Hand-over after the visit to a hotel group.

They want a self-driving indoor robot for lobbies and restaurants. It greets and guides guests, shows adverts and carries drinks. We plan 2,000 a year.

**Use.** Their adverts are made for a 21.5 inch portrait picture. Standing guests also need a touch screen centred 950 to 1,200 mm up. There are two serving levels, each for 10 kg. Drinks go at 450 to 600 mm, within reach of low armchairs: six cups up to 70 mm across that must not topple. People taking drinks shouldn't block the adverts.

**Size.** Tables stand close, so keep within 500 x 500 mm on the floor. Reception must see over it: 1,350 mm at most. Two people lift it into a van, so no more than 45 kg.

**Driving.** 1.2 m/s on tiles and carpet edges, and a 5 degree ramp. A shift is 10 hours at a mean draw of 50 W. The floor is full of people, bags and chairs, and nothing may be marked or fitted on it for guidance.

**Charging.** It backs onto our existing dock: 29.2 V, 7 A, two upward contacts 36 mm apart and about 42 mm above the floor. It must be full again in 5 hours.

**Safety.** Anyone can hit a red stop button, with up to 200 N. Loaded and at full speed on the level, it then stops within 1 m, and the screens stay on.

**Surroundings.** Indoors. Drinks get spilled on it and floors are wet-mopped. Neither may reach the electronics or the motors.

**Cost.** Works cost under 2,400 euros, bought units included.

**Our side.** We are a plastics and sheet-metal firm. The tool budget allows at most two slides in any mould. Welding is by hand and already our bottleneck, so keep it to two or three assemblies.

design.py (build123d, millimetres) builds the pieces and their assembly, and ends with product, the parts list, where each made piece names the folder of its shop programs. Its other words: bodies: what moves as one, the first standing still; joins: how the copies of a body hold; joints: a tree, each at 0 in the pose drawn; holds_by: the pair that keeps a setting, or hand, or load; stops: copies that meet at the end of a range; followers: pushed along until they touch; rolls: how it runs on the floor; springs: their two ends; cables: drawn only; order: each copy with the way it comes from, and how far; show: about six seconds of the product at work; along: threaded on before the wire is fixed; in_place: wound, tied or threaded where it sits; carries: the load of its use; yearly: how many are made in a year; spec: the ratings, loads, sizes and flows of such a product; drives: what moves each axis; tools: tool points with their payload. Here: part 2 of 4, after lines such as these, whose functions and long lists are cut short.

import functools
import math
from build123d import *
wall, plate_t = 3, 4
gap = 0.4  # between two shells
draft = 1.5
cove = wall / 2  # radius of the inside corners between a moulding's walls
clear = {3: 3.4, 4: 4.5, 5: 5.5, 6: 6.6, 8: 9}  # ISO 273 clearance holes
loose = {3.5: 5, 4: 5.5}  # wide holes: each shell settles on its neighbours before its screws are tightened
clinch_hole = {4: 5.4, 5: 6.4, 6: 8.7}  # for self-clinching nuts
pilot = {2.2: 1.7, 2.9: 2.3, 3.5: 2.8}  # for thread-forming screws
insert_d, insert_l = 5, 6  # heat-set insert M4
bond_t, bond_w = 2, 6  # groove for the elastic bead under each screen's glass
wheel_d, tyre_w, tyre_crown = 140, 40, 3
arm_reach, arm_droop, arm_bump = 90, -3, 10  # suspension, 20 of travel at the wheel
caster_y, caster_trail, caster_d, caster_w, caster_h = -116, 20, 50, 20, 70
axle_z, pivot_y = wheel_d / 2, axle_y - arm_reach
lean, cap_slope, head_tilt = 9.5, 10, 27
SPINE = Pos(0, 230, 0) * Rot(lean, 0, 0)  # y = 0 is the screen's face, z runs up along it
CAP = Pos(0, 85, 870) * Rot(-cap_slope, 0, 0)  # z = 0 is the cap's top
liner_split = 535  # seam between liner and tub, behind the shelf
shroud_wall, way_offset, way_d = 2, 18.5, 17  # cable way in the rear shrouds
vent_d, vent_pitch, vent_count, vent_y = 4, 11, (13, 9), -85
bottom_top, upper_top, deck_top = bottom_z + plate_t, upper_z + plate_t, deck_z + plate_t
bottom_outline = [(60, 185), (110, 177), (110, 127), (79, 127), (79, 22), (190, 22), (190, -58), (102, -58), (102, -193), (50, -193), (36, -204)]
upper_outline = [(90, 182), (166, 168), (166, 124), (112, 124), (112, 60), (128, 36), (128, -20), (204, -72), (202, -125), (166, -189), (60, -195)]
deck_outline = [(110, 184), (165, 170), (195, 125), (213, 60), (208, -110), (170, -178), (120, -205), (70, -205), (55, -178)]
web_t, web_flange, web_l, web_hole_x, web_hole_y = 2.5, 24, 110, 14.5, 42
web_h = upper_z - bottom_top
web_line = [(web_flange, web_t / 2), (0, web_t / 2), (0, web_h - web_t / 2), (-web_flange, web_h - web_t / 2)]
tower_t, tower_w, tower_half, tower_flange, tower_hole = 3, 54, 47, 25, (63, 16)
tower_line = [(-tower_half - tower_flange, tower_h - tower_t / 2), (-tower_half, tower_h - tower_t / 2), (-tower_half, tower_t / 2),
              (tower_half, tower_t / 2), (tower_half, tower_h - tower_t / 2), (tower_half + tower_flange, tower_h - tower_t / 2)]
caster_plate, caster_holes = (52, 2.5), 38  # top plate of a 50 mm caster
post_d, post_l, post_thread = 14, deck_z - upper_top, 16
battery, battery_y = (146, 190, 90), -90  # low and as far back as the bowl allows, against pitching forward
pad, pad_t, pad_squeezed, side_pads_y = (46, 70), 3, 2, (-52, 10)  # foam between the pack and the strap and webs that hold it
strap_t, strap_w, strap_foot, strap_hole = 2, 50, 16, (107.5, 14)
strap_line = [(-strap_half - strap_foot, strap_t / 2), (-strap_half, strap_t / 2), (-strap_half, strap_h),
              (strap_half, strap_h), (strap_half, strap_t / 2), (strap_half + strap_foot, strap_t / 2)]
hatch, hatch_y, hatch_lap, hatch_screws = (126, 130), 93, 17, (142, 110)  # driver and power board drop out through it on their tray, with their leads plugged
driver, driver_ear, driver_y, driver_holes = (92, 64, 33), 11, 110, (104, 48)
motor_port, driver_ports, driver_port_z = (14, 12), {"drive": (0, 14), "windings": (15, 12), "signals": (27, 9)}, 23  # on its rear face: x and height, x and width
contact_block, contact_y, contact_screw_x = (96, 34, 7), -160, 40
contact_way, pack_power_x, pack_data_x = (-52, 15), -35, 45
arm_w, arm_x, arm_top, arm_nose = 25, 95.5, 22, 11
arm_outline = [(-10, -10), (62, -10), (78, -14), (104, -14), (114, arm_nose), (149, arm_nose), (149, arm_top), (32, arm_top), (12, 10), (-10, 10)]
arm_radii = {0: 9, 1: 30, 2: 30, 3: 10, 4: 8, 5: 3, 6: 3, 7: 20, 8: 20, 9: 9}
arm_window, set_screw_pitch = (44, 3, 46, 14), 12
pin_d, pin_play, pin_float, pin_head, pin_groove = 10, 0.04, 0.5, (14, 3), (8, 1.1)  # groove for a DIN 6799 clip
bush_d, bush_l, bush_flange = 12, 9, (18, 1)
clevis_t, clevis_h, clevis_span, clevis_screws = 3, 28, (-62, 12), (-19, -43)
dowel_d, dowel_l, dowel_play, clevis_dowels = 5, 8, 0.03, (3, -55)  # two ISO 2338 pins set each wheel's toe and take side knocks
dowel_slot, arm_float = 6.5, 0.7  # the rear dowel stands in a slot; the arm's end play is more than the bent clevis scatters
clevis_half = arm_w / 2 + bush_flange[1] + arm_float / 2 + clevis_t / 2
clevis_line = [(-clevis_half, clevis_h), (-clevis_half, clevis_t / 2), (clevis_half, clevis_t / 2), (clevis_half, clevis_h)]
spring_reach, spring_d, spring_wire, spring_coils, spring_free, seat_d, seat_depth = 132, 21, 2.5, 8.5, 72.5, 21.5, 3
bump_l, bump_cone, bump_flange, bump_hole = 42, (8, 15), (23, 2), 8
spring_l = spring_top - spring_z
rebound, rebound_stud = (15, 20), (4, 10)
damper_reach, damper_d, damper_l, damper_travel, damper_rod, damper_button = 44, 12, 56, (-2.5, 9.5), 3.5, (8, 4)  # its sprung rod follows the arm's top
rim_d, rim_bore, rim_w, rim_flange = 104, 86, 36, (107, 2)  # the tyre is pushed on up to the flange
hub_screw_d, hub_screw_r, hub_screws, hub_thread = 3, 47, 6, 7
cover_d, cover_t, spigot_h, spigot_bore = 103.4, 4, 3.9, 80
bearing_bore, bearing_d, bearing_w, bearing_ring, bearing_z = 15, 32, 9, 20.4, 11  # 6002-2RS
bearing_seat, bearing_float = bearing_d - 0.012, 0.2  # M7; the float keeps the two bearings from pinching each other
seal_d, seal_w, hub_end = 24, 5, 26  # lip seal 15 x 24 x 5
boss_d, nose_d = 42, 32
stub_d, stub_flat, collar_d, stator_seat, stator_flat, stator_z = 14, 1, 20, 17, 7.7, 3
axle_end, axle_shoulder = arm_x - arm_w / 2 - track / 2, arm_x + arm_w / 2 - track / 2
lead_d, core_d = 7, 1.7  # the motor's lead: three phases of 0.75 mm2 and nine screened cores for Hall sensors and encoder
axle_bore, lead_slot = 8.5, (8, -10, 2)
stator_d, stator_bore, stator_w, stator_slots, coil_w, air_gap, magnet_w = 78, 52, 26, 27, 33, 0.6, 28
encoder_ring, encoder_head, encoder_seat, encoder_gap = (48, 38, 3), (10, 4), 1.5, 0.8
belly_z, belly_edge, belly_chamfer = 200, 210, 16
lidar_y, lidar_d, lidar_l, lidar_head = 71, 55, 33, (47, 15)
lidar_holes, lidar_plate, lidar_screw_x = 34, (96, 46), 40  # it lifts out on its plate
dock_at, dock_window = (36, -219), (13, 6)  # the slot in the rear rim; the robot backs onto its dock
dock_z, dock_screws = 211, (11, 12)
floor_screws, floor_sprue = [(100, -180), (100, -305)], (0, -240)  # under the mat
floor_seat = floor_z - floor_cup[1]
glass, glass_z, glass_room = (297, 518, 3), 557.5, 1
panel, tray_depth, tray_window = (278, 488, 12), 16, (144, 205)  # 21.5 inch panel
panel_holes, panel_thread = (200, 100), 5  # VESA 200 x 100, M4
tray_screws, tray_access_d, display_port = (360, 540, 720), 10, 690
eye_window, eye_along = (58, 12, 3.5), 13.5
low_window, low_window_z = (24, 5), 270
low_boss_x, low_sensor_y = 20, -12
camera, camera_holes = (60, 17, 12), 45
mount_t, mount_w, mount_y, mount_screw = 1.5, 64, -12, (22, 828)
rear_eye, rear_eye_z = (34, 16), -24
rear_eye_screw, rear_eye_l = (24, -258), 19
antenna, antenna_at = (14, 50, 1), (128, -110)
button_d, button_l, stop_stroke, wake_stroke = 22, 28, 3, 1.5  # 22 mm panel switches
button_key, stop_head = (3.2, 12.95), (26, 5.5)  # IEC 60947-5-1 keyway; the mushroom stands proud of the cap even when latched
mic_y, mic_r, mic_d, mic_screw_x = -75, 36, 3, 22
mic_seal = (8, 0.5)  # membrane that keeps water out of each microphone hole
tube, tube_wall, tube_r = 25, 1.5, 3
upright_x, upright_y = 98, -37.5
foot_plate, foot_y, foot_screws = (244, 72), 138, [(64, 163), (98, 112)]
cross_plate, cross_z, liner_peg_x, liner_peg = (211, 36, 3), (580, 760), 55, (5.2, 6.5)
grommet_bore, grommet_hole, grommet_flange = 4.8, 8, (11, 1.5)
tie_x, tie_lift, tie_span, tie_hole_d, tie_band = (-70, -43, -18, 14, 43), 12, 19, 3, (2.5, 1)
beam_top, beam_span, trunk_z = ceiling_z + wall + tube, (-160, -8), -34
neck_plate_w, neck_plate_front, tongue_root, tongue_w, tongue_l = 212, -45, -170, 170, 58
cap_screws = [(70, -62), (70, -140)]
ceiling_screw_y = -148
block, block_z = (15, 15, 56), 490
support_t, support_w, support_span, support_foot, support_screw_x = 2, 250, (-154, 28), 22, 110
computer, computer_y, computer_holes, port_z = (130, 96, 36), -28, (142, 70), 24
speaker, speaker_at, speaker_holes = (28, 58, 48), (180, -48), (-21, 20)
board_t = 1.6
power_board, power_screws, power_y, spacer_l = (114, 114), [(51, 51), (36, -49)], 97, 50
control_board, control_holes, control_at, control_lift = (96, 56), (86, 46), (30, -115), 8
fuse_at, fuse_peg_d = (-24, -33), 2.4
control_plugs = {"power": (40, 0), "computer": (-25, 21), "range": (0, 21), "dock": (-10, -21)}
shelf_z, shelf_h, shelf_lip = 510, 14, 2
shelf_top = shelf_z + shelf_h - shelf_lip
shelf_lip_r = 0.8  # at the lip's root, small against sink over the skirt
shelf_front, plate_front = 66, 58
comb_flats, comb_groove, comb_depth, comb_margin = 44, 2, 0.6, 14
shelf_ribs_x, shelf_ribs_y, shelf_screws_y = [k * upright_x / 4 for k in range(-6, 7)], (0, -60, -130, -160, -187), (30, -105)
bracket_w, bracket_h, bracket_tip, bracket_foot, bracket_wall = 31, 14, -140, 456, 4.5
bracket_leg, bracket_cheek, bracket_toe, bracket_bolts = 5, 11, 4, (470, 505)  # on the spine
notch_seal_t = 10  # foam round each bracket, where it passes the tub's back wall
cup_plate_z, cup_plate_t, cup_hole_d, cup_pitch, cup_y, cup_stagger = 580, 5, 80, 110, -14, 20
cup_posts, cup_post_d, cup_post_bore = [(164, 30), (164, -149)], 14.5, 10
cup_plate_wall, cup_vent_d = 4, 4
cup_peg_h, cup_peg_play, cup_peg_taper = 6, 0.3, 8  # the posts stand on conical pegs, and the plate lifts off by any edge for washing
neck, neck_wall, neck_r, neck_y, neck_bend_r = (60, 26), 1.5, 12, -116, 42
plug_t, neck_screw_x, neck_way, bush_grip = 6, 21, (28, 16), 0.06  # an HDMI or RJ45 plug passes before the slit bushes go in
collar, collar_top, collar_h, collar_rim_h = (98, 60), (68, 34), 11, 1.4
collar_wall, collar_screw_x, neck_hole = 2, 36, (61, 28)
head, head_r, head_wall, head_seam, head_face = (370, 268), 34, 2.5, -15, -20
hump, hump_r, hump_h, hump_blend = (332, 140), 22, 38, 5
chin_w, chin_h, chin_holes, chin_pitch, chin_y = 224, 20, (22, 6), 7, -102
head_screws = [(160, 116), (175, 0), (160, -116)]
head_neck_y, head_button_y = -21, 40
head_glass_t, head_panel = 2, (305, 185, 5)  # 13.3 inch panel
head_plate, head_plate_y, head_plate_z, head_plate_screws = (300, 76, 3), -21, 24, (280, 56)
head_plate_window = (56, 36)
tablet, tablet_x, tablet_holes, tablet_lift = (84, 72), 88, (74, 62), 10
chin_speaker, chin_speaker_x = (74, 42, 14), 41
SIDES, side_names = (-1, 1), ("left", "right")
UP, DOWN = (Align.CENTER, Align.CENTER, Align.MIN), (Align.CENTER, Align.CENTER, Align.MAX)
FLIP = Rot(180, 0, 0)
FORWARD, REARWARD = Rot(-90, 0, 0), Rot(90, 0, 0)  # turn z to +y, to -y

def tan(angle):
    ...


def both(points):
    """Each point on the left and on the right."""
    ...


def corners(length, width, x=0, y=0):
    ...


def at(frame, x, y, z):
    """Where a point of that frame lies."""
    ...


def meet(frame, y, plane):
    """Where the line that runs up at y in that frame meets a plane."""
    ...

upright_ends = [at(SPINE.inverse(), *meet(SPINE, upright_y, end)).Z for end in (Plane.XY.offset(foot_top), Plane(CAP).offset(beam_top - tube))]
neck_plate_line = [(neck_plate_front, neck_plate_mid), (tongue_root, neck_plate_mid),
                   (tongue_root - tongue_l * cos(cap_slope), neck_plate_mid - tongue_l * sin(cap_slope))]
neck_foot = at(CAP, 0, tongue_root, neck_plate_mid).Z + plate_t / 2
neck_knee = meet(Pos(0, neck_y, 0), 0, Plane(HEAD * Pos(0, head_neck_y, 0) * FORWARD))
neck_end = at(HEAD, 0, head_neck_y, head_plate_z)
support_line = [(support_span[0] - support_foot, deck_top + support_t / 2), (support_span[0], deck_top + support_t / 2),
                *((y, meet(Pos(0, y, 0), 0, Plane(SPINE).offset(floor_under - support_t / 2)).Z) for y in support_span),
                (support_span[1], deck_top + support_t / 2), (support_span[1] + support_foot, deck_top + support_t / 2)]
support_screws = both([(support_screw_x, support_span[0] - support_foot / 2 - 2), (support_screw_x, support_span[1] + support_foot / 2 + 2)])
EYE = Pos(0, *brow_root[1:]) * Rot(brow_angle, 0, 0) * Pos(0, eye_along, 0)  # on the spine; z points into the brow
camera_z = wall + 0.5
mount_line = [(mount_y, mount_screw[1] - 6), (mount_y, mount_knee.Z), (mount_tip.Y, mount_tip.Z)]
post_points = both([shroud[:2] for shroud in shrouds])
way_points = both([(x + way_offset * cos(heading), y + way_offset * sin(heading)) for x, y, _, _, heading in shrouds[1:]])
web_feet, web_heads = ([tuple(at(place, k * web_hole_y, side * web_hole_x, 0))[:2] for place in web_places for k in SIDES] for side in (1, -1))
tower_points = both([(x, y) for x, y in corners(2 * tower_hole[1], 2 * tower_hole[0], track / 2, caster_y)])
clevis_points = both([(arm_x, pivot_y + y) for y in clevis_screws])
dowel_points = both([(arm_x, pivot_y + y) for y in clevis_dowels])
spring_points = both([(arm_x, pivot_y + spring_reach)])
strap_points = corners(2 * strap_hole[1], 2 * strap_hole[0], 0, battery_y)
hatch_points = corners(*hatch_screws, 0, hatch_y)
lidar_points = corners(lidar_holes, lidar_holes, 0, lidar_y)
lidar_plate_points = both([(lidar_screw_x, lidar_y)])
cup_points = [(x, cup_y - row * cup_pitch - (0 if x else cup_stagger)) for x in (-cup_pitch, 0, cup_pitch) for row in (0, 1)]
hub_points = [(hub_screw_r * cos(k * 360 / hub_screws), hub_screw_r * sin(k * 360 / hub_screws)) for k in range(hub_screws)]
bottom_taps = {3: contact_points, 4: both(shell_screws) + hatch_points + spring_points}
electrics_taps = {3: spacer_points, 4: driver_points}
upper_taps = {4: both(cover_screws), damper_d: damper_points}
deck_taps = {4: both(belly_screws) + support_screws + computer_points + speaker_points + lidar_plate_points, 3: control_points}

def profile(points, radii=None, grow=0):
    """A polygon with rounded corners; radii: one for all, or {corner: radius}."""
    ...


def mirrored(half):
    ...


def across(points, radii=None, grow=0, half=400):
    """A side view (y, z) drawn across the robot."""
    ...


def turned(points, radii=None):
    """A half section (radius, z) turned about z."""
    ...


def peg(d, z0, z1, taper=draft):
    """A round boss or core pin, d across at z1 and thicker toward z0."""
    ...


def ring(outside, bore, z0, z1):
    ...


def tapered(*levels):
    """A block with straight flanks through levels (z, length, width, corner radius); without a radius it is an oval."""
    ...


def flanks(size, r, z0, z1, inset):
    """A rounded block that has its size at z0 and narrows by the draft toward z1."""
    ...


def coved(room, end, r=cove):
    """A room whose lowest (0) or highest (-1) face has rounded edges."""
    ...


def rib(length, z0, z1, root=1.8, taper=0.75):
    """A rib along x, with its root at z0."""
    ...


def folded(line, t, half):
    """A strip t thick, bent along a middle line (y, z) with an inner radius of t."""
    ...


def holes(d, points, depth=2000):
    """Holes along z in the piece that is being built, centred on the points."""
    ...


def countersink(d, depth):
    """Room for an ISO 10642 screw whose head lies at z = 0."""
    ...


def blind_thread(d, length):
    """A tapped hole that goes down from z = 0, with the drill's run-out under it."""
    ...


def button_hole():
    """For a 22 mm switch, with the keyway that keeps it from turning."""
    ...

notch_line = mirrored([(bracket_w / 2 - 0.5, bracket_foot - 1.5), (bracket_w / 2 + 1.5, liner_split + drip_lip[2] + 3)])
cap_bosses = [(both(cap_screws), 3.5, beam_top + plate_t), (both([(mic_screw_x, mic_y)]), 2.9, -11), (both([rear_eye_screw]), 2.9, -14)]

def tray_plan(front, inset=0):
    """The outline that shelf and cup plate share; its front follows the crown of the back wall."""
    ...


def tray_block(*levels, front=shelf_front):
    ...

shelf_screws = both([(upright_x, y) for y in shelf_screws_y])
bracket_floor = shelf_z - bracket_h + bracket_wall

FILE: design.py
def make_shelf():
    under = shelf_top - wall
    with BuildPart() as part:
        add(tray_block((shelf_z, 0), (shelf_z + shelf_h - 1, 0.3), (shelf_z + shelf_h, 1.2)))
        add(coved(tray_block((shelf_top, wall + 1.2), (shelf_z + shelf_h + 1, wall)), 0, shelf_lip_r), mode=Mode.SUBTRACT)
        room = coved(tray_block((shelf_z - 1, wall - 0.3), (under, wall)), -1)
        ribs = [rib(400, under + 1, shelf_z).moved(Pos(0, y)) for y in shelf_ribs_y]  # they bear on the brackets
        ribs += [rib(400, under + 1, shelf_z + 0.2).moved(Pos(x, -70) * Rot(0, 0, 90)) for x in shelf_ribs_x]
        add(room - ribs, mode=Mode.SUBTRACT)
        with BuildSketch(Plane.XY.offset(shelf_top - comb_depth)):  # honeycomb against slipping
            add(tray_plan(shelf_front, comb_margin))
            with Locations(Pos(0, -75) * Rot(0, 0, 90)):
                with HexLocations(comb_flats / 2, 9, 11):
                    RegularPolygon((comb_flats - comb_groove) / 2, 6, major_radius=False, mode=Mode.SUBTRACT)
        extrude(amount=1, mode=Mode.SUBTRACT)
        with Locations(*shelf_screws):
            add(peg(2 * insert_d - 1, under + 1, bracket_floor, 0.75))
            add(peg(insert_d - 0.4, bracket_floor + insert_l, under, 0.75), mode=Mode.SUBTRACT)
            add(peg(insert_d, bracket_floor - 1, bracket_floor + insert_l, 0), mode=Mode.SUBTRACT)
        with Locations(*both(cup_posts)):
            add(peg(cup_post_bore - cup_peg_play - 2 * cup_peg_h * tan(cup_peg_taper), under + 1, shelf_top + cup_peg_h, cup_peg_taper))
            add(peg(0.45 * cup_post_bore, under - 1, shelf_top + cup_peg_h - 2, cup_peg_taper / 2), mode=Mode.SUBTRACT)
    return part.part


cup_plate_top = cup_plate_z + cup_plate_t


def make_cup_plate():
    under = cup_plate_top - cup_plate_wall
    with BuildPart() as part:
        add(tray_block((cup_plate_z, 1), (cup_plate_top - 1, 1.1), (cup_plate_top, 2), front=plate_front))
        rims = [peg(cup_hole_d + 5, under + 1, cup_plate_z - 2, 3).moved(Pos(*point)) for point in cup_points]
        add(coved(tray_block((cup_plate_z - 1, wall + 0.4), (under, wall + 0.6), front=plate_front) - rims, -1), mode=Mode.SUBTRACT)
        with Locations(*cup_points):
            add(turned([(0, cup_plate_z - 1), (cup_hole_d / 2, cup_plate_z - 1), (cup_hole_d / 2 + 0.2, cup_plate_top - 0.8), (cup_hole_d / 2 + 1, cup_plate_top), (0, cup_plate_top)]), mode=Mode.SUBTRACT)
        with Locations(*both(cup_posts)):
            add(peg(cup_post_d, under + 1, shelf_top, 0.6))
            fillet(part.edges(Select.NEW), cove)
            add(peg(cup_post_bore - 2 * (under - shelf_top) * tan(1), shelf_top - 1, under, 1), mode=Mode.SUBTRACT)
            add(peg(cup_vent_d, under - 1, cup_plate_top + 1, 1), mode=Mode.SUBTRACT)
    return part.part


leg_front = upright_y - tube / 2 - block[1]
leg_back, cheek_front = leg_front - bracket_leg, leg_front + bracket_cheek


def bracket_saddle():
    """The hollow between the leg's cheeks, which straddle the spine's block."""
    half, top, floor = block[0] / 2 + 1.5, shelf_z + 1, bracket_foot + bracket_toe
    points = [at(SPINE, 0, cheek_front + 1, floor), at(SPINE, 0, leg_front, floor), *(meet(SPINE, y, Plane.XY.offset(top)) for y in (leg_front, cheek_front + 1))]
    with BuildPart() as part:
        add(across([(p.Y, p.Z) for p in points]))
        with BuildSketch(Plane.XZ):
            Polygon(*mirrored([(half + 80 * tan(draft), top), (half, top - 80)]), align=None)
        extrude(amount=200, both=True, mode=Mode.INTERSECT)
        fillet([edge for edge in part.edges() if edge.center().Z < shelf_z and at(SPINE.inverse(), *edge.center()).Y < cheek_front], 1)
    return part.part


def bracket_channel():
    """The hollow of the bracket's arm."""
    end, half, top = meet(SPINE, leg_back, Plane.XY.offset(shelf_z)).Y + 1.5, bracket_w / 2 - bracket_wall, shelf_z + 1
    with BuildPart() as part:
        add(across([(bracket_tip + 3.5, top), (bracket_tip + 10, bracket_floor), (end - 0.7, bracket_floor), (end, top)], {1: 6}))
        with BuildSketch(Plane.XZ):
            Polygon(*mirrored([(half, top), (half - 0.8, bracket_floor - 1)]), align=None)
        extrude(amount=200, both=True, mode=Mode.INTERSECT)
        fillet([edge for edge in part.edges() if edge.center().Z < shelf_z and (abs(edge.center().X) > 1 or edge.center().Y > 0)], 1)
    return part.part


def bracket_blank():
    top, under = Plane.XY.offset(shelf_z), Plane.XY.offset(shelf_z - bracket_h)
    points = [meet(SPINE, cheek_front, top), at(SPINE, 0, cheek_front, bracket_foot), at(SPINE, 0, leg_back, bracket_foot), meet(SPINE, leg_back, under)]
    foot_half = bracket_w / 2 - 80 * tan(1.3)
    with BuildPart() as part:
        add(across([(p.Y, p.Z) for p in points] + [(bracket_tip + 8, under.origin.Z), (bracket_tip, shelf_z)], {3: 4, 4: 10}))
        with BuildSketch(Plane.XZ):
            Polygon(*mirrored([(bracket_w / 2, shelf_z), (foot_half, shelf_z - 80)]), align=None)
        extrude(amount=200, both=True, mode=Mode.INTERSECT)
        add([bracket_channel(), bracket_saddle()], mode=Mode.SUBTRACT)
    return part.part


def make_shelf_bracket():
    with BuildPart() as part:
        add(bracket_blank())
        with Locations(*[SPINE * Pos(0, leg_back, z) * FORWARD for z in bracket_bolts]):
            Cylinder(clear[6] / 2, 2 * bracket_leg + 2, mode=Mode.SUBTRACT)
        with Locations(*[Pos(0, y, shelf_z - bracket_h) * FLIP for y in shelf_screws_y]):
            add(countersink(4, 5), mode=Mode.SUBTRACT)
    return part.part


def make_notch_seal():
    """A foam frame that fills the tub's notch round a bracket, drawn squeezed and on the spine."""
    back = leg_back - 1.5
    top = at(SPINE.inverse(), *meet(SPINE, back, Plane.XY.offset(shelf_z))).Z
    opening = [(bracket_w / 2 - (shelf_z - at(SPINE, 0, cheek_front, z).Z) * tan(1.3), z) for z in (bracket_foot, top)]
    with BuildPart() as part:
        with BuildSketch(Plane.XZ.offset(-back - notch_seal_t)):
            Polygon(*notch_line, align=None)
            Polygon(*mirrored(opening), align=None, mode=Mode.SUBTRACT)
        extrude(amount=notch_seal_t)
        split(bisect_by=Plane.XY.offset(liner_split + gap / 2), keep=Keep.BOTTOM)
    return part.part


# ================================================================ Neck and head
def make_neck():
    with BuildPart() as part:
        with BuildLine() as path:
            FilletPolyline((0, neck_y, neck_foot), neck_knee, neck_end, radius=neck_bend_r)
        with BuildSketch(Plane.XY.offset(neck_foot)):
            with Locations((0, neck_y)):
                RectangleRounded(*neck, neck_r)
                RectangleRounded(neck[0] - 2 * neck_wall, neck[1] - 2 * neck_wall, neck_r - neck_wall, mode=Mode.SUBTRACT)
        sweep(path=path.line)
    return part.part


neck_screws = both([(neck_screw_x, 0)])


def make_neck_plug():
    inset = neck_wall + 0.1
    with BuildPart() as part:
        with BuildSketch():
            RectangleRounded(neck[0] - 2 * inset, neck[1] - 2 * inset, neck_r - inset)
            SlotOverall(*neck_way, mode=Mode.SUBTRACT)
        extrude(amount=plug_t)
        holes(6, neck_screws)
    return part.part


def collar_form(inset):
    """A flared ring that bulges a little, on a low straight rim."""
    with BuildPart() as part:
        for share, rise in ((0, 0), (0.35, 0.6), (1, 1)):
            with BuildSketch(Plane.XY.offset(collar_rim_h + rise * (collar_h - collar_rim_h - inset))):
                SlotOverall(*[a + (b - a) * share - 2 * inset * (1.1 - 0.6 * share) for a, b in zip(collar, collar_top)])
        loft()
        extrude(part.faces().sort_by(Axis.Z)[0], amount=collar_rim_h)
    return part.part


def make_collar():
    with BuildPart() as part:
        add(collar_form(0))
        add(collar_form(collar_wall), mode=Mode.SUBTRACT)
        add([peg(4.8, collar_h, 0, 1).moved(Pos(side * collar_screw_x, 0)) & collar_form(collar_wall / 2) for side in SIDES])
        with Locations(*both([(collar_screw_x, 0)])):
            add(peg(pilot[2.2] - 0.1, -1, 7.8, 0.6), mode=Mode.SUBTRACT)
        with BuildSketch():
            RectangleRounded(*neck_hole, neck_r + 0.5)
        extrude(amount=collar_h + 1, mode=Mode.SUBTRACT)
    return part.part


@functools.cache
def head_form(inset):
    """The head's rear shell as a solid, or the room that lies so far inside it."""
    chin_l, edge_r = head[1] / 2 - hump[1] / 2 + 20, max(3 - inset, cove)
    with BuildPart() as part:
        add(flanks(head, head_r, head_seam, -inset, inset))
        fillet(part.faces().sort_by(Axis.Z)[-1].edges(), edge_r)
        with BuildPart() as raised:
            add(flanks(hump, hump_r, -4, hump_h - inset, inset))
            fillet(raised.faces().sort_by(Axis.Z)[-1].edges(), edge_r)
        fillet(part.faces().filter_by(Plane.XY).sort_by(Axis.Z)[1].inner_wires()[0].edges(), hump_blend + inset)
        with Locations((0, chin_l / 2 - head[1] / 2 + 1)):
            chin = flanks((chin_w, chin_l), 3 + inset, -4, chin_h - inset, inset)
            add(coved(chin, -1) if inset == head_wall else chin)
        if not inset:
            fillet(part.edges(Select.NEW), cove)
    return part.part


head_screw_points = both(head_screws)
head_plate_points = corners(*head_plate_screws, 0, head_plate_y)
head_seat, head_boss_top, head_cup_d = -4, -6, 6.5


def head_pockets():
    return [peg(head_cup_d, 1, head_seat).moved(Pos(*point)) for point in head_screw_points]


def make_head_shell():
    inside = hump_h - head_wall
    with BuildPart() as part:
        add(head_form(0))
        add(head_form(head_wall), mode=Mode.SUBTRACT)
        with Locations(*head_screw_points):
            add(peg(head_cup_d + 3.5, -1, head_boss_top))
        add(head_pockets(), mode=Mode.SUBTRACT)
        holes(3.2, head_screw_points)
        foot, tip = inside + 0.5, head_plate_z + 1  # ribs that tie the plate's bosses to the hump's walls
        ribs = [rib(hump[1], foot, tip, 1.5).moved(Pos(side * head_plate_screws[0] / 2, 0) * Rot(0, 0, 90)) for side in SIDES]
        ribs += [rib(30, foot, tip, 1.5).moved(Pos(x + math.copysign(15, x), y)) for x, y in head_plate_points]
        add([each & head_form(head_wall / 2) for each in ribs])
        with Locations(*head_plate_points):
            add(peg(7, inside + 1, head_plate_z, 1))
            add(peg(pilot[3.5] - 0.2, head_plate_z - 1, inside + 0.5, 0.6), mode=Mode.SUBTRACT)
        with BuildSketch(Plane.XY.offset(inside - 1)):
            with Locations((0, head_neck_y)):
                RectangleRounded(*neck_hole, neck_r + 0.5)
            with Locations(*both([(collar_screw_x, head_neck_y)])):
                Circle(1.25)
            with Locations((0, head_button_y)):
                add(button_hole())
        extrude(amount=head_wall + 2, mode=Mode.SUBTRACT)
        columns, rows = chin_holes
        holes(3, [((i - (columns - k % 2 - 1) / 2) * chin_pitch, chin_y + (k - (rows - 1) / 2) * chin_pitch, chin_h)
                  for k in range(rows) for i in range(columns - k % 2)], 8)
    return part.part


bezel_rim, bezel_seat = 2, head_face + head_glass_t
bezel_groove = [size + 2 * (5 + bond_w) for size in head_panel[:2]], 12  # outline and corner radius of the bead under the glass


def make_head_bezel():
    with BuildPart() as part:
        add(flanks(head, head_r, head_seam, head_face, 0))
        fillet(part.faces().sort_by(Axis.Z)[0].edges(), 1)
        with BuildSketch(Plane.XY.offset(bezel_seat)):
            RectangleRounded(head[0] - 2 * bezel_rim, head[1] - 2 * bezel_rim, head_r - bezel_rim)
        extrude(amount=-head_glass_t - 1, mode=Mode.SUBTRACT)
        add(flanks(head, head_r, head_seam - 1, head_seam + 3, head_wall + 0.3) - flanks(head, head_r, head_seam + 4, head_seam - 2, head_wall + 1.7))  # lip
        for grow, start, mode in ((wall, head_seam - 1, Mode.ADD), (0, bezel_seat - 1, Mode.SUBTRACT)):  # the wall steps back behind the groove
            floor = bezel_seat + bond_t + grow
            add(flanks(*bezel_groove, start, floor, -grow) - flanks(*bezel_groove, floor + 1, start - 1, bond_w + grow), mode=mode)
        with BuildSketch():
            RectangleRounded(head_panel[0] + 2, head_panel[1] + 2, 2)
        extrude(amount=head_face, mode=Mode.SUBTRACT)
        with Locations(*head_screw_points):
            add(peg(6, head_seam - 1, head_boss_top, 1))
            add(peg(pilot[2.9] - 0.2, head_boss_top + 1, head_seam - 1, 0.6), mode=Mode.SUBTRACT)
    return part.part


tablet_points = corners(*tablet_holes, tablet_x, head_plate_y)


def make_head_plate():
    with BuildPart() as part:
        with BuildSketch():
            with Locations((0, head_plate_y)):
                RectangleRounded(*head_plate[:2], 5)
                SlotOverall(*neck_way, mode=Mode.SUBTRACT)
            with Locations(*both([(tablet_x, head_plate_y)])):
                RectangleRounded(*head_plate_window, 8, mode=Mode.SUBTRACT)
        extrude(amount=head_plate[2])
        holes(clear[6], [(x, head_plate_y) for x, _ in neck_screws])
        holes(4, head_plate_points)
        holes(3, tablet_points)
    return part.part


# ================================================================ Chassis
def tap(taps):
    for d, points in taps.items():
        holes(d, points)


def make_bottom_plate():
    with BuildPart() as part:
        with BuildSketch():
            add(profile(mirrored(bottom_outline), 8))
            with Locations((0, hatch_y)):
                RectangleRounded(*hatch, 3, mode=Mode.SUBTRACT)
        extrude(amount=plate_t)
        holes(way_d, [contact_way])
        holes(clear[4], strap_points)
        holes(clinch_hole[5], web_feet)
        holes(clinch_hole[6], clevis_points)
        holes(dowel_d, dowel_points)
        tap(bottom_taps)
    return part.part


def make_electrics_tray():
    with BuildPart() as part:
        with BuildSketch():
            with Locations((0, hatch_y)):
                RectangleRounded(hatch[0] + 2 * hatch_lap, hatch[1], 5)
        extrude(amount=plate_t)
        holes(clear[4], hatch_points)
        tap(electrics_taps)
    return part.part


def make_upper_plate():
    with BuildPart() as part:
        with BuildSketch():
            add(profile(mirrored(upper_outline), 12))
            with Locations((0, 78)):
                RectangleRounded(140, 100, 15, mode=Mode.SUBTRACT)
            with Locations((0, vent_y)):
                RectangleRounded(96, 140, 15, mode=Mode.SUBTRACT)
        extrude(amount=plate_t)
        holes(clear[5], web_heads + tower_points)
        holes(clear[8], post_points)
        holes(way_d, way_points)
        holes(bump_hole, spring_points)
        tap(upper_taps)
    return part.part


def make_deck_plate():
    with BuildPart() as part:
        with BuildSketch():
            add(profile(mirrored(deck_outline), 12))
            with Locations(*both([(122, -45)])):
                RectangleRounded(50, 100, 12, mode=Mode.SUBTRACT)
            with Locations((0, computer_y)):
                RectangleRounded(100, 70, 12, mode=Mode.SUBTRACT)
        extrude(amount=plate_t)
        holes(clear[8], post_points)
        holes(way_d, way_points)
        holes(lidar_d + 2, [(0, lidar_y)])
        holes(clinch_hole[6], both(foot_screws))
        tap(deck_taps)
    return part.part


def make_lidar_plate():
    with BuildPart() as part:
        with BuildSketch():
            with Locations((0, lidar_y)):
                RectangleRounded(*lidar_plate, 5)
        extrude(amount=plate_t)
        holes(way_d, [(0, lidar_y)])
        holes(clear[3], lidar_points)
        holes(clear[4], lidar_plate_points)
    return part.part


def make_chassis_web():
    with BuildPart() as part:
        add(folded(web_line, web_t, web_l / 2))
        holes(clear[5], [(k * web_hole_y, web_hole_x) for k in SIDES])
        holes(clinch_hole[5], [(k * web_hole_y, -web_hole_x) for k in SIDES])
        with BuildSketch(Plane.XZ):
            with Locations((0, web_h / 2)):
                RectangleRounded(60, 56, 10)
        extrude(amount=web_t, both=True, mode=Mode.SUBTRACT)
    return part.part


def make_caster_tower():
    with BuildPart() as part:
        add(folded(tower_line, tower_t, tower_w / 2))
        holes(clinch_hole[5], corners(caster_holes, caster_holes) + corners(2 * tower_hole[1], 2 * tower_hole[0]))
    return part.part


def make_battery_strap():
    with BuildPart() as part:
        add(folded(strap_line, strap_t, strap_w / 2))
        holes(clinch_hole[4], corners(2 * strap_hole[1], 2 * strap_hole[0]))
    return part.part


def make_battery_pad():
    with BuildPart() as part:
        with BuildSketch():
            RectangleRounded(*pad, 4)
        extrude(amount=pad_t)
    return part.part


def make_post():
    with BuildPart() as part:
        Cylinder(post_d / 2, post_l, align=UP)
        chamfer(part.edges().filter_by(GeomType.CIRCLE), 0.5)
        with Locations(FLIP, Pos(0, 0, post_l)):
            add(blind_thread(8, post_thread), mode=Mode.SUBTRACT)
    return part.part


# ================================================================ Suspension
def clevis_slot():
    """It holds the rear dowel sideways only, so that the dowels' distance may stray."""
    with BuildSketch() as sketch:
        with Locations((clevis_dowels[1], 0)):
            SlotOverall(dowel_slot, dowel_d + dowel_play)
    return sketch.sketch


def make_clevis():
    """Lies along x; the pivot stands over the origin."""
    with BuildPart() as part:
        add(folded(clevis_line, clevis_t, 1 - clevis_span[0]))
        with BuildSketch(Plane.XZ):
            add(profile([(clevis_span[0], -1), (clevis_span[1], -1), (clevis_span[1], clevis_h), (clevis_span[0], clevis_h)], {2: 8, 3: 8}))
        extrude(amount=30, both=True, mode=Mode.INTERSECT)
        holes(clear[6], [(x, 0) for x in clevis_screws])
        holes(dowel_d + dowel_play, [(clevis_dowels[0], 0)])
        extrude(clevis_slot(), clevis_t, mode=Mode.SUBTRACT)
        with Locations(Pos(0, 0, axle_z - bottom_top) * FORWARD):
            Cylinder(pin_d / 2, 60, mode=Mode.SUBTRACT)
    return part.part


set_screw_points = [(arm_reach, arm_w / 2 + side * set_screw_pitch / 2) for side in SIDES]


def make_arm():
    """Lies flat: x runs from the pivot to the nose, y up, z along the axle."""
    with BuildPart() as part:
        with BuildSketch():
            add(profile(arm_outline, arm_radii))
            with Locations(arm_window[:2]):
                SlotOverall(*arm_window[2:], rotation=6, mode=Mode.SUBTRACT)
        extrude(amount=arm_w)
        for d, x in ((bush_d, 0), (stub_d, arm_reach)):
            with Locations((x, 0)):
                add(turned([(0, 0), (d / 2 + 0.5, 0), (d / 2, 0.5), (d / 2, arm_w - 0.5), (d / 2 + 0.5, arm_w), (0, arm_w)]), mode=Mode.SUBTRACT)
        with Locations(*[Pos(x, 0, z) * FORWARD for x, z in set_screw_points]):
            Cylinder(3, arm_top, align=UP, mode=Mode.SUBTRACT)
        with Locations(Pos(spring_reach, arm_top - seat_depth, arm_w / 2) * FORWARD):
            Cylinder(seat_d / 2, seat_depth, align=UP, mode=Mode.SUBTRACT)
    return part.part


pin_grip = 2 * clevis_half + clevis_t + pin_float
pin_l = pin_grip + pin_groove[1] + 2


def make_pivot_pin():
    r, head_r = (pin_d - pin_play) / 2, pin_head[0] / 2
    with BuildPart() as part:
        add(turned([(0, -pin_head[1]), (head_r, -pin_head[1]), (head_r, 0), (r, 0), (r, pin_l - 0.5), (r - 0.5, pin_l), (0, pin_l)]))
        add(ring(pin_d + 1, pin_groove[0], pin_grip, pin_grip + pin_groove[1]), mode=Mode.SUBTRACT)
    return part.part


def make_bump_buffer():
    """Hangs inside the spring, which stands on its flange and holds it against the upper plate."""
    (tip, root), (flange, flange_t), stud = bump_cone, bump_flange, bump_hole + 0.4
    with BuildPart() as part:
        add(turned([(0, -bump_l), (tip / 2, -bump_l), (root / 2, -flange_t), (flange / 2, -flange_t), (flange / 2, 0),
                    (stud / 2, 0), (stud / 2, plate_t - 1), (stud / 2 - 0.7, plate_t), (0, plate_t)]))
    return part.part


def make_spring():
    with BuildPart() as part:
        add(ring(spring_d, spring_d - 2 * spring_wire, 0, spring_l))  # the room that its coils fill
    return part.part


# ================================================================ Hub motor
journal_r = bearing_bore / 2 - 0.006  # g6: the inner rings stand still under the load and slide on, so nothing is pressed through the balls
seat_r, axle_tip = stator_seat / 2 + 0.02, bearing_z + bearing_w + 0.5
stub_r, bore_end, outer_shoulder = stub_d / 2 - 0.015, 1, bearing_z - bearing_float
axle_inner = [(stub_r - 0.5, axle_end), (stub_r, axle_end + 0.5), (stub_r, axle_shoulder), (journal_r - 0.2, axle_shoulder), (journal_r, axle_shoulder + 0.6),
              (journal_r, -bearing_z), (collar_d / 2, -bearing_z)]
axle_outer = [(journal_r - 0.5, axle_tip), (journal_r, axle_tip - 0.5), (journal_r, outer_shoulder), (seat_r - 0.3, outer_shoulder), (seat_r, outer_shoulder - 0.6),
              (seat_r, stator_z), (collar_d / 2, stator_z)]
flat_span = (axle_end + 2, axle_shoulder - 2)


def make_axle():
    with BuildPart() as part:
        add(turned([(axle_bore / 2, axle_end), *axle_inner, *axle_outer[::-1], (0, axle_tip), (0, bore_end + axle_bore / 2 * tan(20)), (axle_bore / 2, bore_end)]))
        with BuildSketch(Plane.XZ.offset(stub_flat - stub_d / 2)):  # flat for the set screws
            with Locations((0, sum(flat_span) / 2)):
                Rectangle(stub_d, flat_span[1] - flat_span[0])
        extrude(amount=-2 * stub_flat, mode=Mode.SUBTRACT)
        with Locations((0, stator_flat + stator_seat / 2, stator_z)):  # flat that takes the stator's torque
            Box(stator_seat, stator_seat, bearing_z, align=UP, mode=Mode.SUBTRACT)
        with BuildSketch(Plane.XZ):  # the leads come out here
            with Locations((0, sum(lead_slot[1:]) / 2)):
                SlotOverall(lead_slot[2] - lead_slot[1], lead_slot[0], rotation=90)
        extrude(amount=-collar_d, mode=Mode.SUBTRACT)
    return part.part


def make_rim():
    r, bore, z, flange = rim_d / 2, rim_bore / 2, rim_w / 2, rim_flange[0] / 2
    with BuildPart() as part:
        add(turned([(bore + 0.4, -z), (flange - 0.4, -z), (flange, 0.4 - z), (flange, rim_flange[1] - z), (r, rim_flange[1] - z), (r, z - 0.4), (r - 0.4, z), (bore + 0.4, z), (bore, z - 0.4), (bore, 0.4 - z)]))
        with Locations(*[turn * Pos(*point, z) for turn in (Pos(), FLIP) for point in hub_points]):
            add(blind_thread(hub_screw_d, hub_thread), mode=Mode.SUBTRACT)
    return part.part


cover_face = rim_w / 2 + cover_t
spigot_r, spigot_z = rim_bore / 2 - 0.03, rim_w / 2 - spigot_h
encoder_z, pilot_r = bearing_z + encoder_ring[2], encoder_ring[1] / 2 - 0.02
cover_outside = [(nose_d / 2 - 0.3, hub_end), (nose_d / 2, cover_face), (cover_d / 2 - 0.2, cover_face), (cover_d / 2, rim_w / 2)]
cover_inside = [(spigot_bore / 2 + 0.4, spigot_z), (spigot_bore / 2, rim_w / 2), (boss_d / 2 + 0.3, rim_w / 2), (boss_d / 2, encoder_z)]
cover_radii = {1: 1, 8: 1, 9: 1}  # at the roots of nose, spigot and boss
cover_spigot = [(spigot_r, rim_w / 2), (spigot_r, spigot_z + 0.4), (spigot_r - 0.4, spigot_z)]
cover_pilot = [(pilot_r, encoder_z), (pilot_r, bearing_z + 0.4), (pilot_r - 0.4, bearing_z)]  # centres the encoder's ring on the bearing
cover_bore = [(bearing_d / 2 + 0.4, bearing_z), (bearing_seat / 2, bearing_z + 0.4), (bearing_seat / 2, bearing_z + bearing_w),
              (seal_d / 2, bearing_z + bearing_w), (seal_d / 2, hub_end)]


def make_hub_cover():
    with BuildPart() as part:
        add(turned(cover_outside + cover_spigot + cover_inside + cover_pilot + cover_bore, cover_radii))
        with Locations(*[(*point, cover_face) for point in hub_points]):
            add(countersink(hub_screw_d, cover_t), mode=Mode.SUBTRACT)
    return part.part


def make_tyre():
    bore, r, z = rim_d / 2 + 0.05, wheel_d / 2, tyre_w / 2
    rebate, stop = rim_flange[0] / 2 + 0.2, rim_flange[1] - rim_w / 2
    with BuildPart() as part:
        with BuildSketch(Plane.XZ) as section:
            with BuildLine():
                Polyline((r - tyre_crown, -z), (rebate, -z), (rebate, stop), (bore, stop), (bore, z), (r - tyre_crown, z))
                ThreePointArc((r - tyre_crown, z), (r, 0), (r - tyre_crown, -z))
            make_face()
            fillet(section.vertices().group_by(Axis.X)[-1], 6)
        revolve(axis=Axis.Z)
    return part.part


# ================================================================ Spine
def tube_length(z0, z1, mitres=(0, 0)):
    """Square tube along z; a mitre lifts the end toward +y."""
    with BuildPart() as part:
        with BuildSketch(Plane.XY.offset(z0 - tube)):
            RectangleRounded(tube, tube, tube_r)
            RectangleRounded(tube - 2 * tube_wall, tube - 2 * tube_wall, tube_r - tube_wall, mode=Mode.SUBTRACT)
        extrude(amount=z1 - z0 + 2 * tube)
        split(bisect_by=Plane(Pos(0, 0, z0) * Rot(mitres[0], 0, 0)))
        split(bisect_by=Plane(Pos(0, 0, z1) * Rot(mitres[1], 0, 0)), keep=Keep.BOTTOM)
    return part.part


upright_mitres = (-lean, -lean - cap_slope)


def make_upright():
    with BuildPart() as part:
        add(tube_length(*upright_ends, upright_mitres))
        with Locations(*[Pos(0, 0, z) * FORWARD for z in tray_screws]):
            Cylinder(loose[4] / 2, tube, align=UP, mode=Mode.SUBTRACT)
            Cylinder(tray_access_d / 2, tube, align=DOWN, mode=Mode.SUBTRACT)  # the screw's head passes the rear wall and bears on the front one
    return part.part

def make_beam():
    with BuildPart() as part:
        add(tube_length(*beam_span))
        with Locations(Pos(0, 0, ceiling_screw_y) * FORWARD):
            Cylinder(clinch_hole[4] / 2, tube, align=UP, mode=Mode.SUBTRACT)
    return part.part


def make_spine_foot():
    with BuildPart() as part:
        with BuildSketch():
            with Locations((0, foot_y)):
                RectangleRounded(*foot_plate, 6)
                with Locations((0, -8)):
                    RectangleRounded(110, 30, 10, mode=Mode.SUBTRACT)
        extrude(amount=plate_t)
        holes(clear[6], both(foot_screws))
    return part.part


def make_cross_plate():
    with BuildPart() as part:
        with BuildSketch():
            RectangleRounded(*cross_plate[:2], 3)
        extrude(amount=cross_plate[2])
        holes(grommet_hole, both([(liner_peg_x, 0)]))
        holes(tie_hole_d, [(x + side * tie_span / 2, -tie_lift) for x in tie_x for side in SIDES])
    return part.part


def make_bracket_block():
    with BuildPart() as part:
        Box(*block)
        with Locations(*[Pos(0, 0, z - block_z) * FORWARD for z in bracket_bolts]):
            Cylinder(3, block[1], mode=Mode.SUBTRACT)
    return part.part


def make_neck_plate():
    """On the cap's frame; its tongue lies level under the neck."""
    half, shoulder = neck_plate_w / 2, beam_span[0] + 2
    with BuildPart() as part:
        add(folded(neck_plate_line, plate_t, half + 1))
        with BuildSketch():
            add(profile(mirrored([(half, neck_plate_front - 0.5), (half, shoulder), (tongue_w / 2, shoulder), (tongue_w / 2, 2 * tongue_root)]), {0: 4, 1: 4, 2: 4, 5: 4, 6: 4, 7: 4}))
            with Locations((0, -92)):
                RectangleRounded(104, 64, 10, mode=Mode.SUBTRACT)
        extrude(amount=60, both=True, mode=Mode.INTERSECT)
        holes(loose[3.5], both(cap_screws))
        with BuildSketch(Plane(CAP.inverse() * Pos(0, neck_y, neck_foot))):
            SlotOverall(*neck_way)
            with Locations(*neck_screws):
                Circle(clear[6] / 2)
        extrude(amount=plate_t + 1, both=True, mode=Mode.SUBTRACT)
    return part.part


def make_tub_support():
    with BuildPart() as part:
        add(folded(support_line, support_t, support_w / 2))
        holes(clear[4], support_screws)
        with BuildSketch(Plane(SPINE).offset(floor_seat)):
            with Locations(*both(floor_screws)):
                Circle(clinch_hole[4] / 2)
            with Locations(*both([(44, floor_sprue[1])])):
                RectangleRounded(64, 110, 10)
        extrude(amount=-8, mode=Mode.SUBTRACT)
        for (y, top), width in zip(support_line[2:4], (60, 190)):  # windows for cables and air
            with BuildSketch(Plane.XZ.offset(-y)):
                with Locations((0, (deck_top + top) / 2)):
                    RectangleRounded(width, top - deck_top - 22, 8)
            extrude(amount=support_t, both=True, mode=Mode.SUBTRACT)
        with BuildSketch(Plane.XY.offset(deck_top)):  # the lidar passes here
            with Locations((0, lidar_y)):
                RectangleRounded(lidar_plate[0] + 4, lidar_d + 4, 4)
        extrude(amount=support_t + 1, both=True, mode=Mode.SUBTRACT)
    return part.part


def make_camera_mount():
    with BuildPart() as part:
        add(folded(mount_line, mount_t, mount_w / 2))
        with Locations(*[Pos(side * mount_screw[0], mount_y, mount_screw[1]) * FORWARD for side in SIDES],
                       *[EYE * Pos(side * camera_holes / 2, 0, camera_z + camera[2]) for side in SIDES]):
            Cylinder(clear[3] / 2, 4 * mount_t, mode=Mode.SUBTRACT)
    return part.part


# ================================================================ Circuit boards
def bare_board(size, screws):
    with BuildPart() as part:
        with BuildSketch():
            RectangleRounded(*size, 3)
        extrude(amount=board_t)
        holes(3.2, screws)
    return part.part


def make_power_board():
    with BuildPart() as part:
        add(bare_board(power_board, both(power_screws)))
        holes(fuse_peg_d, [fuse_at])
    return part.part


def make_control_board():
    return bare_board(control_board, corners(*control_holes))


# ================================================================ Standard parts
screw_heads = {"ISO7380": {4: (7.6, 2.2, 2.5), 5: (9.5, 2.75, 3), 6: (10.5, 3.3, 4)}, "ISO4762": {8: (13, 8, 6)}, "ISO10642": {3: (6.72, 1.86, 2), 4: (8.96, 2.48, 2.5)},
               "ISO7045": {3: (5.6, 2.4, 0)}, "ISO4026": {6: (6, 0, 3)},
               "TAPPING": {2.2: (4.2, 1.8, 0), 2.9: (5.5, 2.4, 0), 3.5: (6.6, 2.9, 0)}}  # head across, head high, key


@functools.cache
def screw(name):
    """A screw by its standard's name; it bears on z = 0 and points down."""
    kind, size = name.split()
    d, length = map(float, size.lstrip("M").split("x"))
    across_head, high, key = screw_heads[kind][d]
    r, top = across_head / 2, 0 if kind in ("ISO10642", "ISO4026") else high
    tip = [(0.1 * d, -length), (d / 2, 0.8 * d - length)] if kind == "TAPPING" else [(0.39 * d, -length), (d / 2, 0.11 * d - length)]
    crown = {"ISO4762": [(d / 2, 0), (r, 0), (r, 0.9 * high), (0.9 * r, high)], "ISO10642": [(d / 2, -high), (r, 0)], "ISO4026": [(r, 0)],
             "ISO7380": [(d / 2, 0), (r, 0), (r, 0.15 * high), (0.8 * r, 0.6 * high), (0.5 * r, high)]}
    with BuildPart() as part:
        add(turned([(0, -length), *tip, *crown.get(kind, [(d / 2, 0), (r, 0), (r, 0.45 * high), (0.6 * r, high)]), (0, top)]))
        with BuildSketch(Plane.XY.offset(top)):
            if key:
                RegularPolygon(key / 2, 6, major_radius=False)
            else:
                Rectangle(r, 0.2 * d)
                Rectangle(0.2 * d, r)
        extrude(amount=-0.35 * d, mode=Mode.SUBTRACT)
    return part.part


def sleeve(*rings):
    """Rings (outside, bore, from, to) in one piece."""
    with BuildPart() as part:
        add([ring(*sizes) for sizes in rings])
    return part.part


def clinch_nut(d):
    outside, high = {4: (7.9, 2), 5: (8.7, 2), 6: (11, 4)}[d]
    return sleeve((outside, d, 0, high), (clinch_hole[d], d, -0.9, 0))


def spacer(length):
    """A hexagon spacer M3, with a stud below and a thread above."""
    with BuildPart() as part:
        with BuildSketch():
            RegularPolygon(2.75, 6, major_radius=False)
        extrude(amount=length)
        Cylinder(1.5, 6, align=DOWN)
        with Locations((0, 0, length)):
            Cylinder(1.5, 6, align=DOWN, mode=Mode.SUBTRACT)
    return part.part


def make_pin_clip():
    with BuildPart() as part:
        add(ring(16, pin_groove[0], 0, 1))
        with Locations((6, 0)):
            Box(12, 6.6, 4, mode=Mode.SUBTRACT)
    return part.part


def make_cable_bush():
    return sleeve((way_d, way_d - 2, -plate_t, 0), (way_d + 2.5, way_d - 2, 0, 1))


def make_neck_bush():
    with BuildPart() as part:
        for more, length in ((-0.1, -plate_t - plug_t), (bush_grip, -head_plate[2] + 0.2), (3, 1)):
            with BuildSketch():
                SlotOverall(neck_way[0] + more, neck_way[1] + more)
                SlotOverall(neck_way[0] - 2, neck_way[1] - 2, mode=Mode.SUBTRACT)
            extrude(amount=length)
        Box(0.3, neck_way[1], 30, align=(Align.CENTER, Align.MIN, Align.CENTER), mode=Mode.SUBTRACT)  # the slit lets it open over the leads
    return part.part


def make_grommet():
    (flange, flange_t), t = grommet_flange, cross_plate[2]
    return sleeve((flange, grommet_bore, -flange_t, 0), (grommet_hole, grommet_bore, 0, t), (flange, grommet_bore, t, t + flange_t))


def make_lead_seal():
    """Closes the axle's bore round the motor's cable."""
    return sleeve((axle_bore + 0.3, lead_d, 0, 8), (axle_bore + 3, lead_d, -1, 0))


def make_slot_bush():
    """Keeps the motor's cores off the edges of the axle's slot."""
    with BuildPart() as part:
        with BuildSketch(Plane.XZ.offset(-axle_bore / 2)):
            with Locations((0, sum(lead_slot[1:]) / 2)):
                for more, mode in ((0.2, Mode.ADD), (-2, Mode.SUBTRACT)):
                    SlotOverall(lead_slot[2] - lead_slot[1] + more, lead_slot[0] + more, rotation=90, mode=mode)
        extrude(amount=-7)
    return part.part


def make_cable_tie():
    """Drawn shut, through the cross plate and over the cables that lie on it."""
    (width, t), room = tie_band, cross_plate[2] + 5
    with BuildPart() as part:
        with BuildSketch(Plane.XZ):
            with Locations((0, room / 2)):
                RectangleRounded(tie_span + t, room + 2 * t, 0.5 + t)
                Rectangle(tie_span - t, room, mode=Mode.SUBTRACT)
        extrude(amount=width / 2, both=True)
        Box(4.5, 4.5, 3.5, align=DOWN)
    return part.part


def make_rebound_buffer():
    with BuildPart() as part:
        Cylinder(rebound[0] / 2, rebound[1], align=UP)
        Cylinder(rebound_stud[0] / 2, rebound_stud[1], align=DOWN)
    return part.part


def make_dowel():
    r = dowel_d / 2
    with BuildPart() as part:
        add(turned([(0, 0), (r - 0.5, 0), (r, 0.5), (r, dowel_l - 0.5), (r - 0.5, dowel_l), (0, dowel_l)]))
    return part.part


def make_damper_nut():
    with BuildPart() as part:
        with BuildSketch():
            RegularPolygon(9, 6, major_radius=False)
            Circle(damper_d / 2, mode=Mode.SUBTRACT)
        extrude(amount=6)
    return part.part


# ================================================================ Bought units
def make_damper():
    with BuildPart() as part:
        Cylinder(damper_d / 2, damper_l, align=UP)
        Cylinder(damper_rod / 2 + 0.03, damper_l / 2, align=UP, mode=Mode.SUBTRACT)
        with Locations((0, 0, damper_l)):
            Box(damper_d, 1.5, 3, mode=Mode.SUBTRACT)
    return part.part


def make_damper_rod():
    with BuildPart() as part:
        Cylinder(damper_button[0] / 2, damper_button[1], align=UP)
        fillet(part.edges().sort_by(Axis.Z)[0], damper_button[1] - 1)
        Cylinder(damper_rod / 2, damper_l / 2, align=UP)
    return part.part


def socket(size, place):
    """A plug's mouth, sunk into the unit that is being built."""
    with Locations(place):
        Box(*size, mode=Mode.SUBTRACT)


encoder_track = sum(encoder_ring[:2]) / 4


def make_stator():
    with BuildPart() as part:
        with BuildSketch():
            Circle(stator_d / 2)
            with PolarLocations(stator_d / 2 - 1, stator_slots):
                Rectangle(4, 2.5, mode=Mode.SUBTRACT)
            Circle(stator_bore / 2, mode=Mode.SUBTRACT)
        extrude(amount=stator_w / 2, both=True)
        add(ring(stator_d - 7, stator_bore + 4, -coil_w / 2, coil_w / 2))
        add(ring(stator_bore + 2, stator_seat, stator_z, stator_z + 4))
        add(ring(stator_seat + 9, stator_seat, stator_z, bearing_z - 0.5))
        with Locations((0, stator_flat + 1.03, stator_z)):
            Box(10, 2, bearing_z - 0.5 - stator_z, align=UP)
        with Locations((0, -encoder_track, stator_z)):  # seat of the read head
            Box(*[size + 0.1 for size in encoder_head], encoder_seat, align=UP, mode=Mode.SUBTRACT)
    return part.part


def make_encoder_head():
    with BuildPart() as part:
        with Locations((0, -encoder_track, stator_z + encoder_seat)):
            Box(*encoder_head, stator_z + encoder_seat + bearing_z - encoder_gap, align=DOWN)
    return part.part


def make_caster_plate():
    with BuildPart() as part:
        with BuildSketch():
            RectangleRounded(caster_plate[0], caster_plate[0], 5)
        extrude(amount=-caster_plate[1])
        add(turned([(0, -1), (20, -1), (20, -8), (5, -8), (5, -11), (8, -11), (8, -13), (0, -13)]))
        holes(clear[5], corners(caster_holes, caster_holes))
    return part.part


def make_caster_fork():
    axle = (-caster_trail, caster_d / 2 - caster_h)
    with BuildPart() as part:
        add(across([(16, -10), (-18, -10), (axle[0] - 7, axle[1] - 6), (axle[0] + 5, axle[1] - 6)], {2: 4, 3: 4}, half=caster_w / 2 + 3))
        Box(caster_w + 2, 200, 200, mode=Mode.SUBTRACT)
        add(ring(42, 10.1, -10.95, -8.05))
        with Locations(Pos(0, *axle) * Rot(0, 90, 0)):
            Cylinder(3, caster_w + 8)
    return part.part


def make_caster_wheel():
    with BuildPart() as part:
        Cylinder(caster_d / 2, caster_w)
        fillet(part.edges().filter_by(GeomType.CIRCLE), 2.5)
        add([ring(34, 14, side * caster_w / 2, side * (caster_w / 2 - 2)) for side in SIDES], mode=Mode.SUBTRACT)
        holes(6.1, [(0, 0)])
    return part.part


def make_battery():
    with BuildPart() as part:
        Box(*battery, align=UP)
        fillet(part.edges().filter_by(Axis.Z), 6)
        socket((16, 4, 8), (pack_power_x, battery[1] / 2, battery[2] - 9))
        socket((10, 4, 6), (pack_data_x, battery[1] / 2, battery[2] - 9))
    return part.part


def make_motor_driver():
    with BuildPart() as part:
        Box(driver[0] + 2 * driver_ear, driver[1], 3, align=UP)
        Box(*driver, align=UP)
        with Locations((0, 0, driver[2])):
            with GridLocations(8, 1, 10, 1):
                Box(4, driver[1], 8, mode=Mode.SUBTRACT)
        for side in SIDES:
            socket((18, 4, 9), (side * motor_port[0], -driver[1] / 2, motor_port[1]))
        for x, width in driver_ports.values():
            socket((width, 4, 8), (x, -driver[1] / 2, driver_port_z))
        holes(clear[4], corners(*driver_holes))
    return part.part


def make_contact_block():
    with BuildPart() as part:
        with BuildSketch():
            RectangleRounded(*contact_block[:2], 4)
        extrude(amount=-contact_block[2])
        with Locations(*both([(18, 0, -contact_block[2])])):
            Box(22, 28, 1.5, align=DOWN)
        holes(clear[3], both([(contact_screw_x, 0)]))
        holes(6.5, both([(contact_screw_x, 0, -contact_block[2])]), 5)
    return part.part


def make_lidar():
    """Hangs head down from z = 0."""
    low, r = -lidar_l - lidar_head[1], lidar_head[0] / 2
    with BuildPart() as part:
        add(turned([(0, 0), (lidar_d / 2, 0), (lidar_d / 2, 1.5 - lidar_l), (lidar_d / 2 - 1.5, -lidar_l), (r, -lidar_l), (r, low + 2), (r - 2, low), (0, low)]))
        add([ring(lidar_d + 1, lidar_d - 1, z - 1, z) for z in (10 - lidar_l, 5 - lidar_l)], mode=Mode.SUBTRACT)
        holes(3, corners(lidar_holes, lidar_holes), 12)
        socket((10, 5, 4), (0, 0, 0))
    return part.part


def make_computer():
    with BuildPart() as part:
        Box(computer_holes[0] + 12, computer[1] - 10, 2, align=UP)
        Box(*computer, align=UP)
        with Locations((0, 0, computer[2])):
            with GridLocations(1, 8, 1, 11):
                Box(computer[0], 4, 10, mode=Mode.SUBTRACT)
        for x in range(-40, 41, 20):
            socket((14, 4, 8), (x, computer[1] / 2, port_z))
        for side in SIDES:
            socket((4, 44, 8), (side * computer[0] / 2, 0, port_z))
        socket((14, 4, 8), (control_at[0] + control_plugs["computer"][0], -computer[1] / 2, port_z))
        holes(clear[4], corners(*computer_holes))
    return part.part


def make_speaker():
    with BuildPart() as part:
        Box(*speaker, align=UP)
        fillet(part.edges().filter_by(Axis.X).group_by(Axis.Z)[-1], 6)
        with Locations((speaker_holes[0] / 2 - 3, 0)):
            Box(-speaker_holes[0] + 6, speaker[1] - 6, 2, align=UP)
        with Locations(Pos(speaker[0] / 2, 0, speaker[2] / 2) * Rot(0, 90, 0)):
            Cone(7, 20, 5, align=DOWN, mode=Mode.SUBTRACT)
        holes(clear[4], [(speaker_holes[0], side * speaker_holes[1]) for side in SIDES])
    return part.part


def make_main_switch():
    with BuildPart() as part:
        Box(21, 15, 2, align=UP)
        Box(19, 12.7, 11, align=DOWN)
        add(across([(-8, 1), (8, 1), (8, 5), (-8, 2.1)], half=5).moved(Rot(0, 0, 90)))
        with Locations(*both([(3.5, 0, -11)])):
            Box(0.8, 4.8, 6.1, align=DOWN)
    return part.part


def screen(glass_size, corner_r, panel_size):
    """Cover glass that lies on z = 0, with the panel bonded under it."""
    with BuildPart() as part:
        with BuildSketch():
            RectangleRounded(*glass_size[:2], corner_r)
        extrude(amount=glass_size[2])
        Box(*panel_size, align=DOWN)
    return part.part


def make_front_display():
    with BuildPart() as part:
        add(screen(glass, 1.5, panel))
        with Locations((0, glass_z - display_port + 35, -panel[2])):  # driver
            Box(110, 70, 10, align=DOWN)
        holes(4, [(x, y, -panel[2]) for x, y in corners(*panel_holes)], 2 * panel_thread)
    return part.part


def make_head_display():
    less = bezel_rim + glass_room
    return screen((head[0] - 2 * less, head[1] - 2 * less, head_glass_t), head_r - less, head_panel)


def make_tablet():
    with BuildPart() as part:
        Box(*tablet, board_t, align=UP)
        with Locations((4, 0, board_t)):
            Box(34, 34, 9, align=UP)
            with Locations((0, 0, 9)):
                with GridLocations(1, 5, 1, 6):
                    Box(34, 2.5, 12, mode=Mode.SUBTRACT)
        with Locations((7 - tablet[0] / 2, 0, board_t)):
            Box(14, 44, 9, align=UP)
        with Locations(*[(0, side * (tablet[1] / 2 - 3), board_t) for side in SIDES]):
            Box(50, 6, 7, align=UP)
        holes(3.2, corners(*tablet_holes))
    return part.part


def make_chin_speaker():
    with BuildPart() as part:
        with BuildSketch():
            RectangleRounded(*chin_speaker[:2], 4)
        extrude(amount=-chin_speaker[2])
        add(tapered((-4, 36, 10), (0, chin_speaker[0] - 12, chin_speaker[1] - 10)), mode=Mode.SUBTRACT)
    return part.part


def make_depth_camera():
    """Looks down z, through the brow's window."""
    with BuildPart() as part:
        with BuildSketch(Plane.XY.offset(camera_z)):
            RectangleRounded(*camera[:2], 4)
        extrude(amount=camera[2])
        add(tapered(*[(z, eye_window[0] - 1, eye_window[1] - 1, eye_window[2]) for z in (1, camera_z + 1)]))
        holes(8, [(x, 0, 1) for x in (-20, 0, 20)], 1)
        holes(3, both([(camera_holes / 2, 0, camera_z + camera[2])]), 10)
    return part.part


def make_dock_sensor():
    """Its dark window hangs through the slot in the belly's rear rim, and looks rearward."""
    with BuildPart() as part:
        with Locations((0, dock_screws[1] / 2 + 1)):
            Box(2 * dock_screws[0] + 8, dock_screws[1] + 6, board_t, align=UP)
        with BuildSketch():
            RectangleRounded(dock_window[0] - 0.6, dock_window[1] - 0.6, 2)
        extrude(amount=belly_z + 3.5 - dock_z)
        with Locations((0, dock_screws[1])):
            Box(10, 6, board_t + 4, align=UP)
        holes(3.2, both([dock_screws]))
    return part.part


def make_range_sensor():
    with BuildPart() as part:
        Box(2 * low_boss_x + 8, 16, board_t, align=DOWN)
        add(tapered((0, low_window[0] - 1, low_window[1] - 1), (-low_sensor_y - 2, low_window[0] - 1, low_window[1] - 1)))
        Box(10, 6, board_t + 4, align=DOWN)
        holes(3.2, both([(low_boss_x, 0)]))
    return part.part


def make_rear_camera():
    """On the cap's frame."""
    ear = cap_bosses[2][2]
    with BuildPart() as part:
        with Locations((0, rear_eye_screw[1], ear)):
            Box(2 * rear_eye_screw[0] + 10, 10, 2, align=DOWN)
            Box(rear_eye[0] + 2, 18, rear_eye[1] + 4, align=DOWN)
        with Locations(Pos(0, rear_eye_screw[1], rear_eye_z) * REARWARD):
            add(tapered(*[(z, rear_eye[0] - 1, rear_eye[1] - 1) for z in (0, rear_eye_l)]))
            with Locations((0, 0, rear_eye_l)):
                add(ring(12, 7, -2, 0), mode=Mode.SUBTRACT)
        holes(3.2, both([rear_eye_screw]))
    return part.part


def make_microphones():
    with BuildPart() as part:
        Cylinder(mic_r + 5, board_t, align=DOWN)
        Box(10, 8, board_t + 4, align=DOWN)
        with PolarLocations(mic_r, 6, 30):
            add([ring(6, 1.6, 0, -cap_bosses[1][2] - wall - mic_seal[1])])  # sound tubes, which end under the membranes
        holes(3.2, both([(mic_screw_x, 0)]))
    return part.part


def make_antenna():
    with BuildPart() as part:
        Box(*antenna, align=DOWN)
        Box(6, 6, 3, align=DOWN)
    return part.part


def make_switch_body():
    """A 22 mm panel switch, whose bezel bears on z = 0."""
    with BuildPart() as part:
        add(turned([(0, -button_l), (9, -button_l), (9, -14), (button_d / 2, -14), (button_d / 2, 0), (14, 0), (14, 0.8), (13, 1.5), (9, 1.5), (9, -4 - stop_stroke), (0, -4 - stop_stroke)]))
        with Locations((0, button_key[1] - 1.3)):
            Box(button_key[0] - 0.2, 2.2, 2, align=DOWN)
    return part.part


def make_stop_knob():
    with BuildPart() as part:
        under, r = 1.5 + stop_stroke, stop_head[0] / 2
        add(turned([(0, -4), (8.9, -4), (8.9, under), (r, under), (r, under + stop_head[1]), (0, under + stop_head[1])]))
        fillet(part.edges().sort_by(Axis.Z)[-1], 1.5)
    return part.part


def make_wake_knob():
    with BuildPart() as part:
        with Locations((0, 0, 0.8)):
            Cylinder(8.9, 4.8 + stop_stroke - wake_stroke, align=DOWN)
    return part.part


def make_switch_nut():
    with BuildPart() as part:
        with BuildSketch():
            RegularPolygon(12.5, 6, major_radius=False)
            Circle(button_d / 2, mode=Mode.SUBTRACT)
        extrude(amount=-3)
    return part.part


# ================================================================ Where each copy stands; of a pair, the left one is first
def on(points, z, turn=Pos(), frame=Pos()):
    return [frame * Pos(x, y, z) * turn for x, y in points]
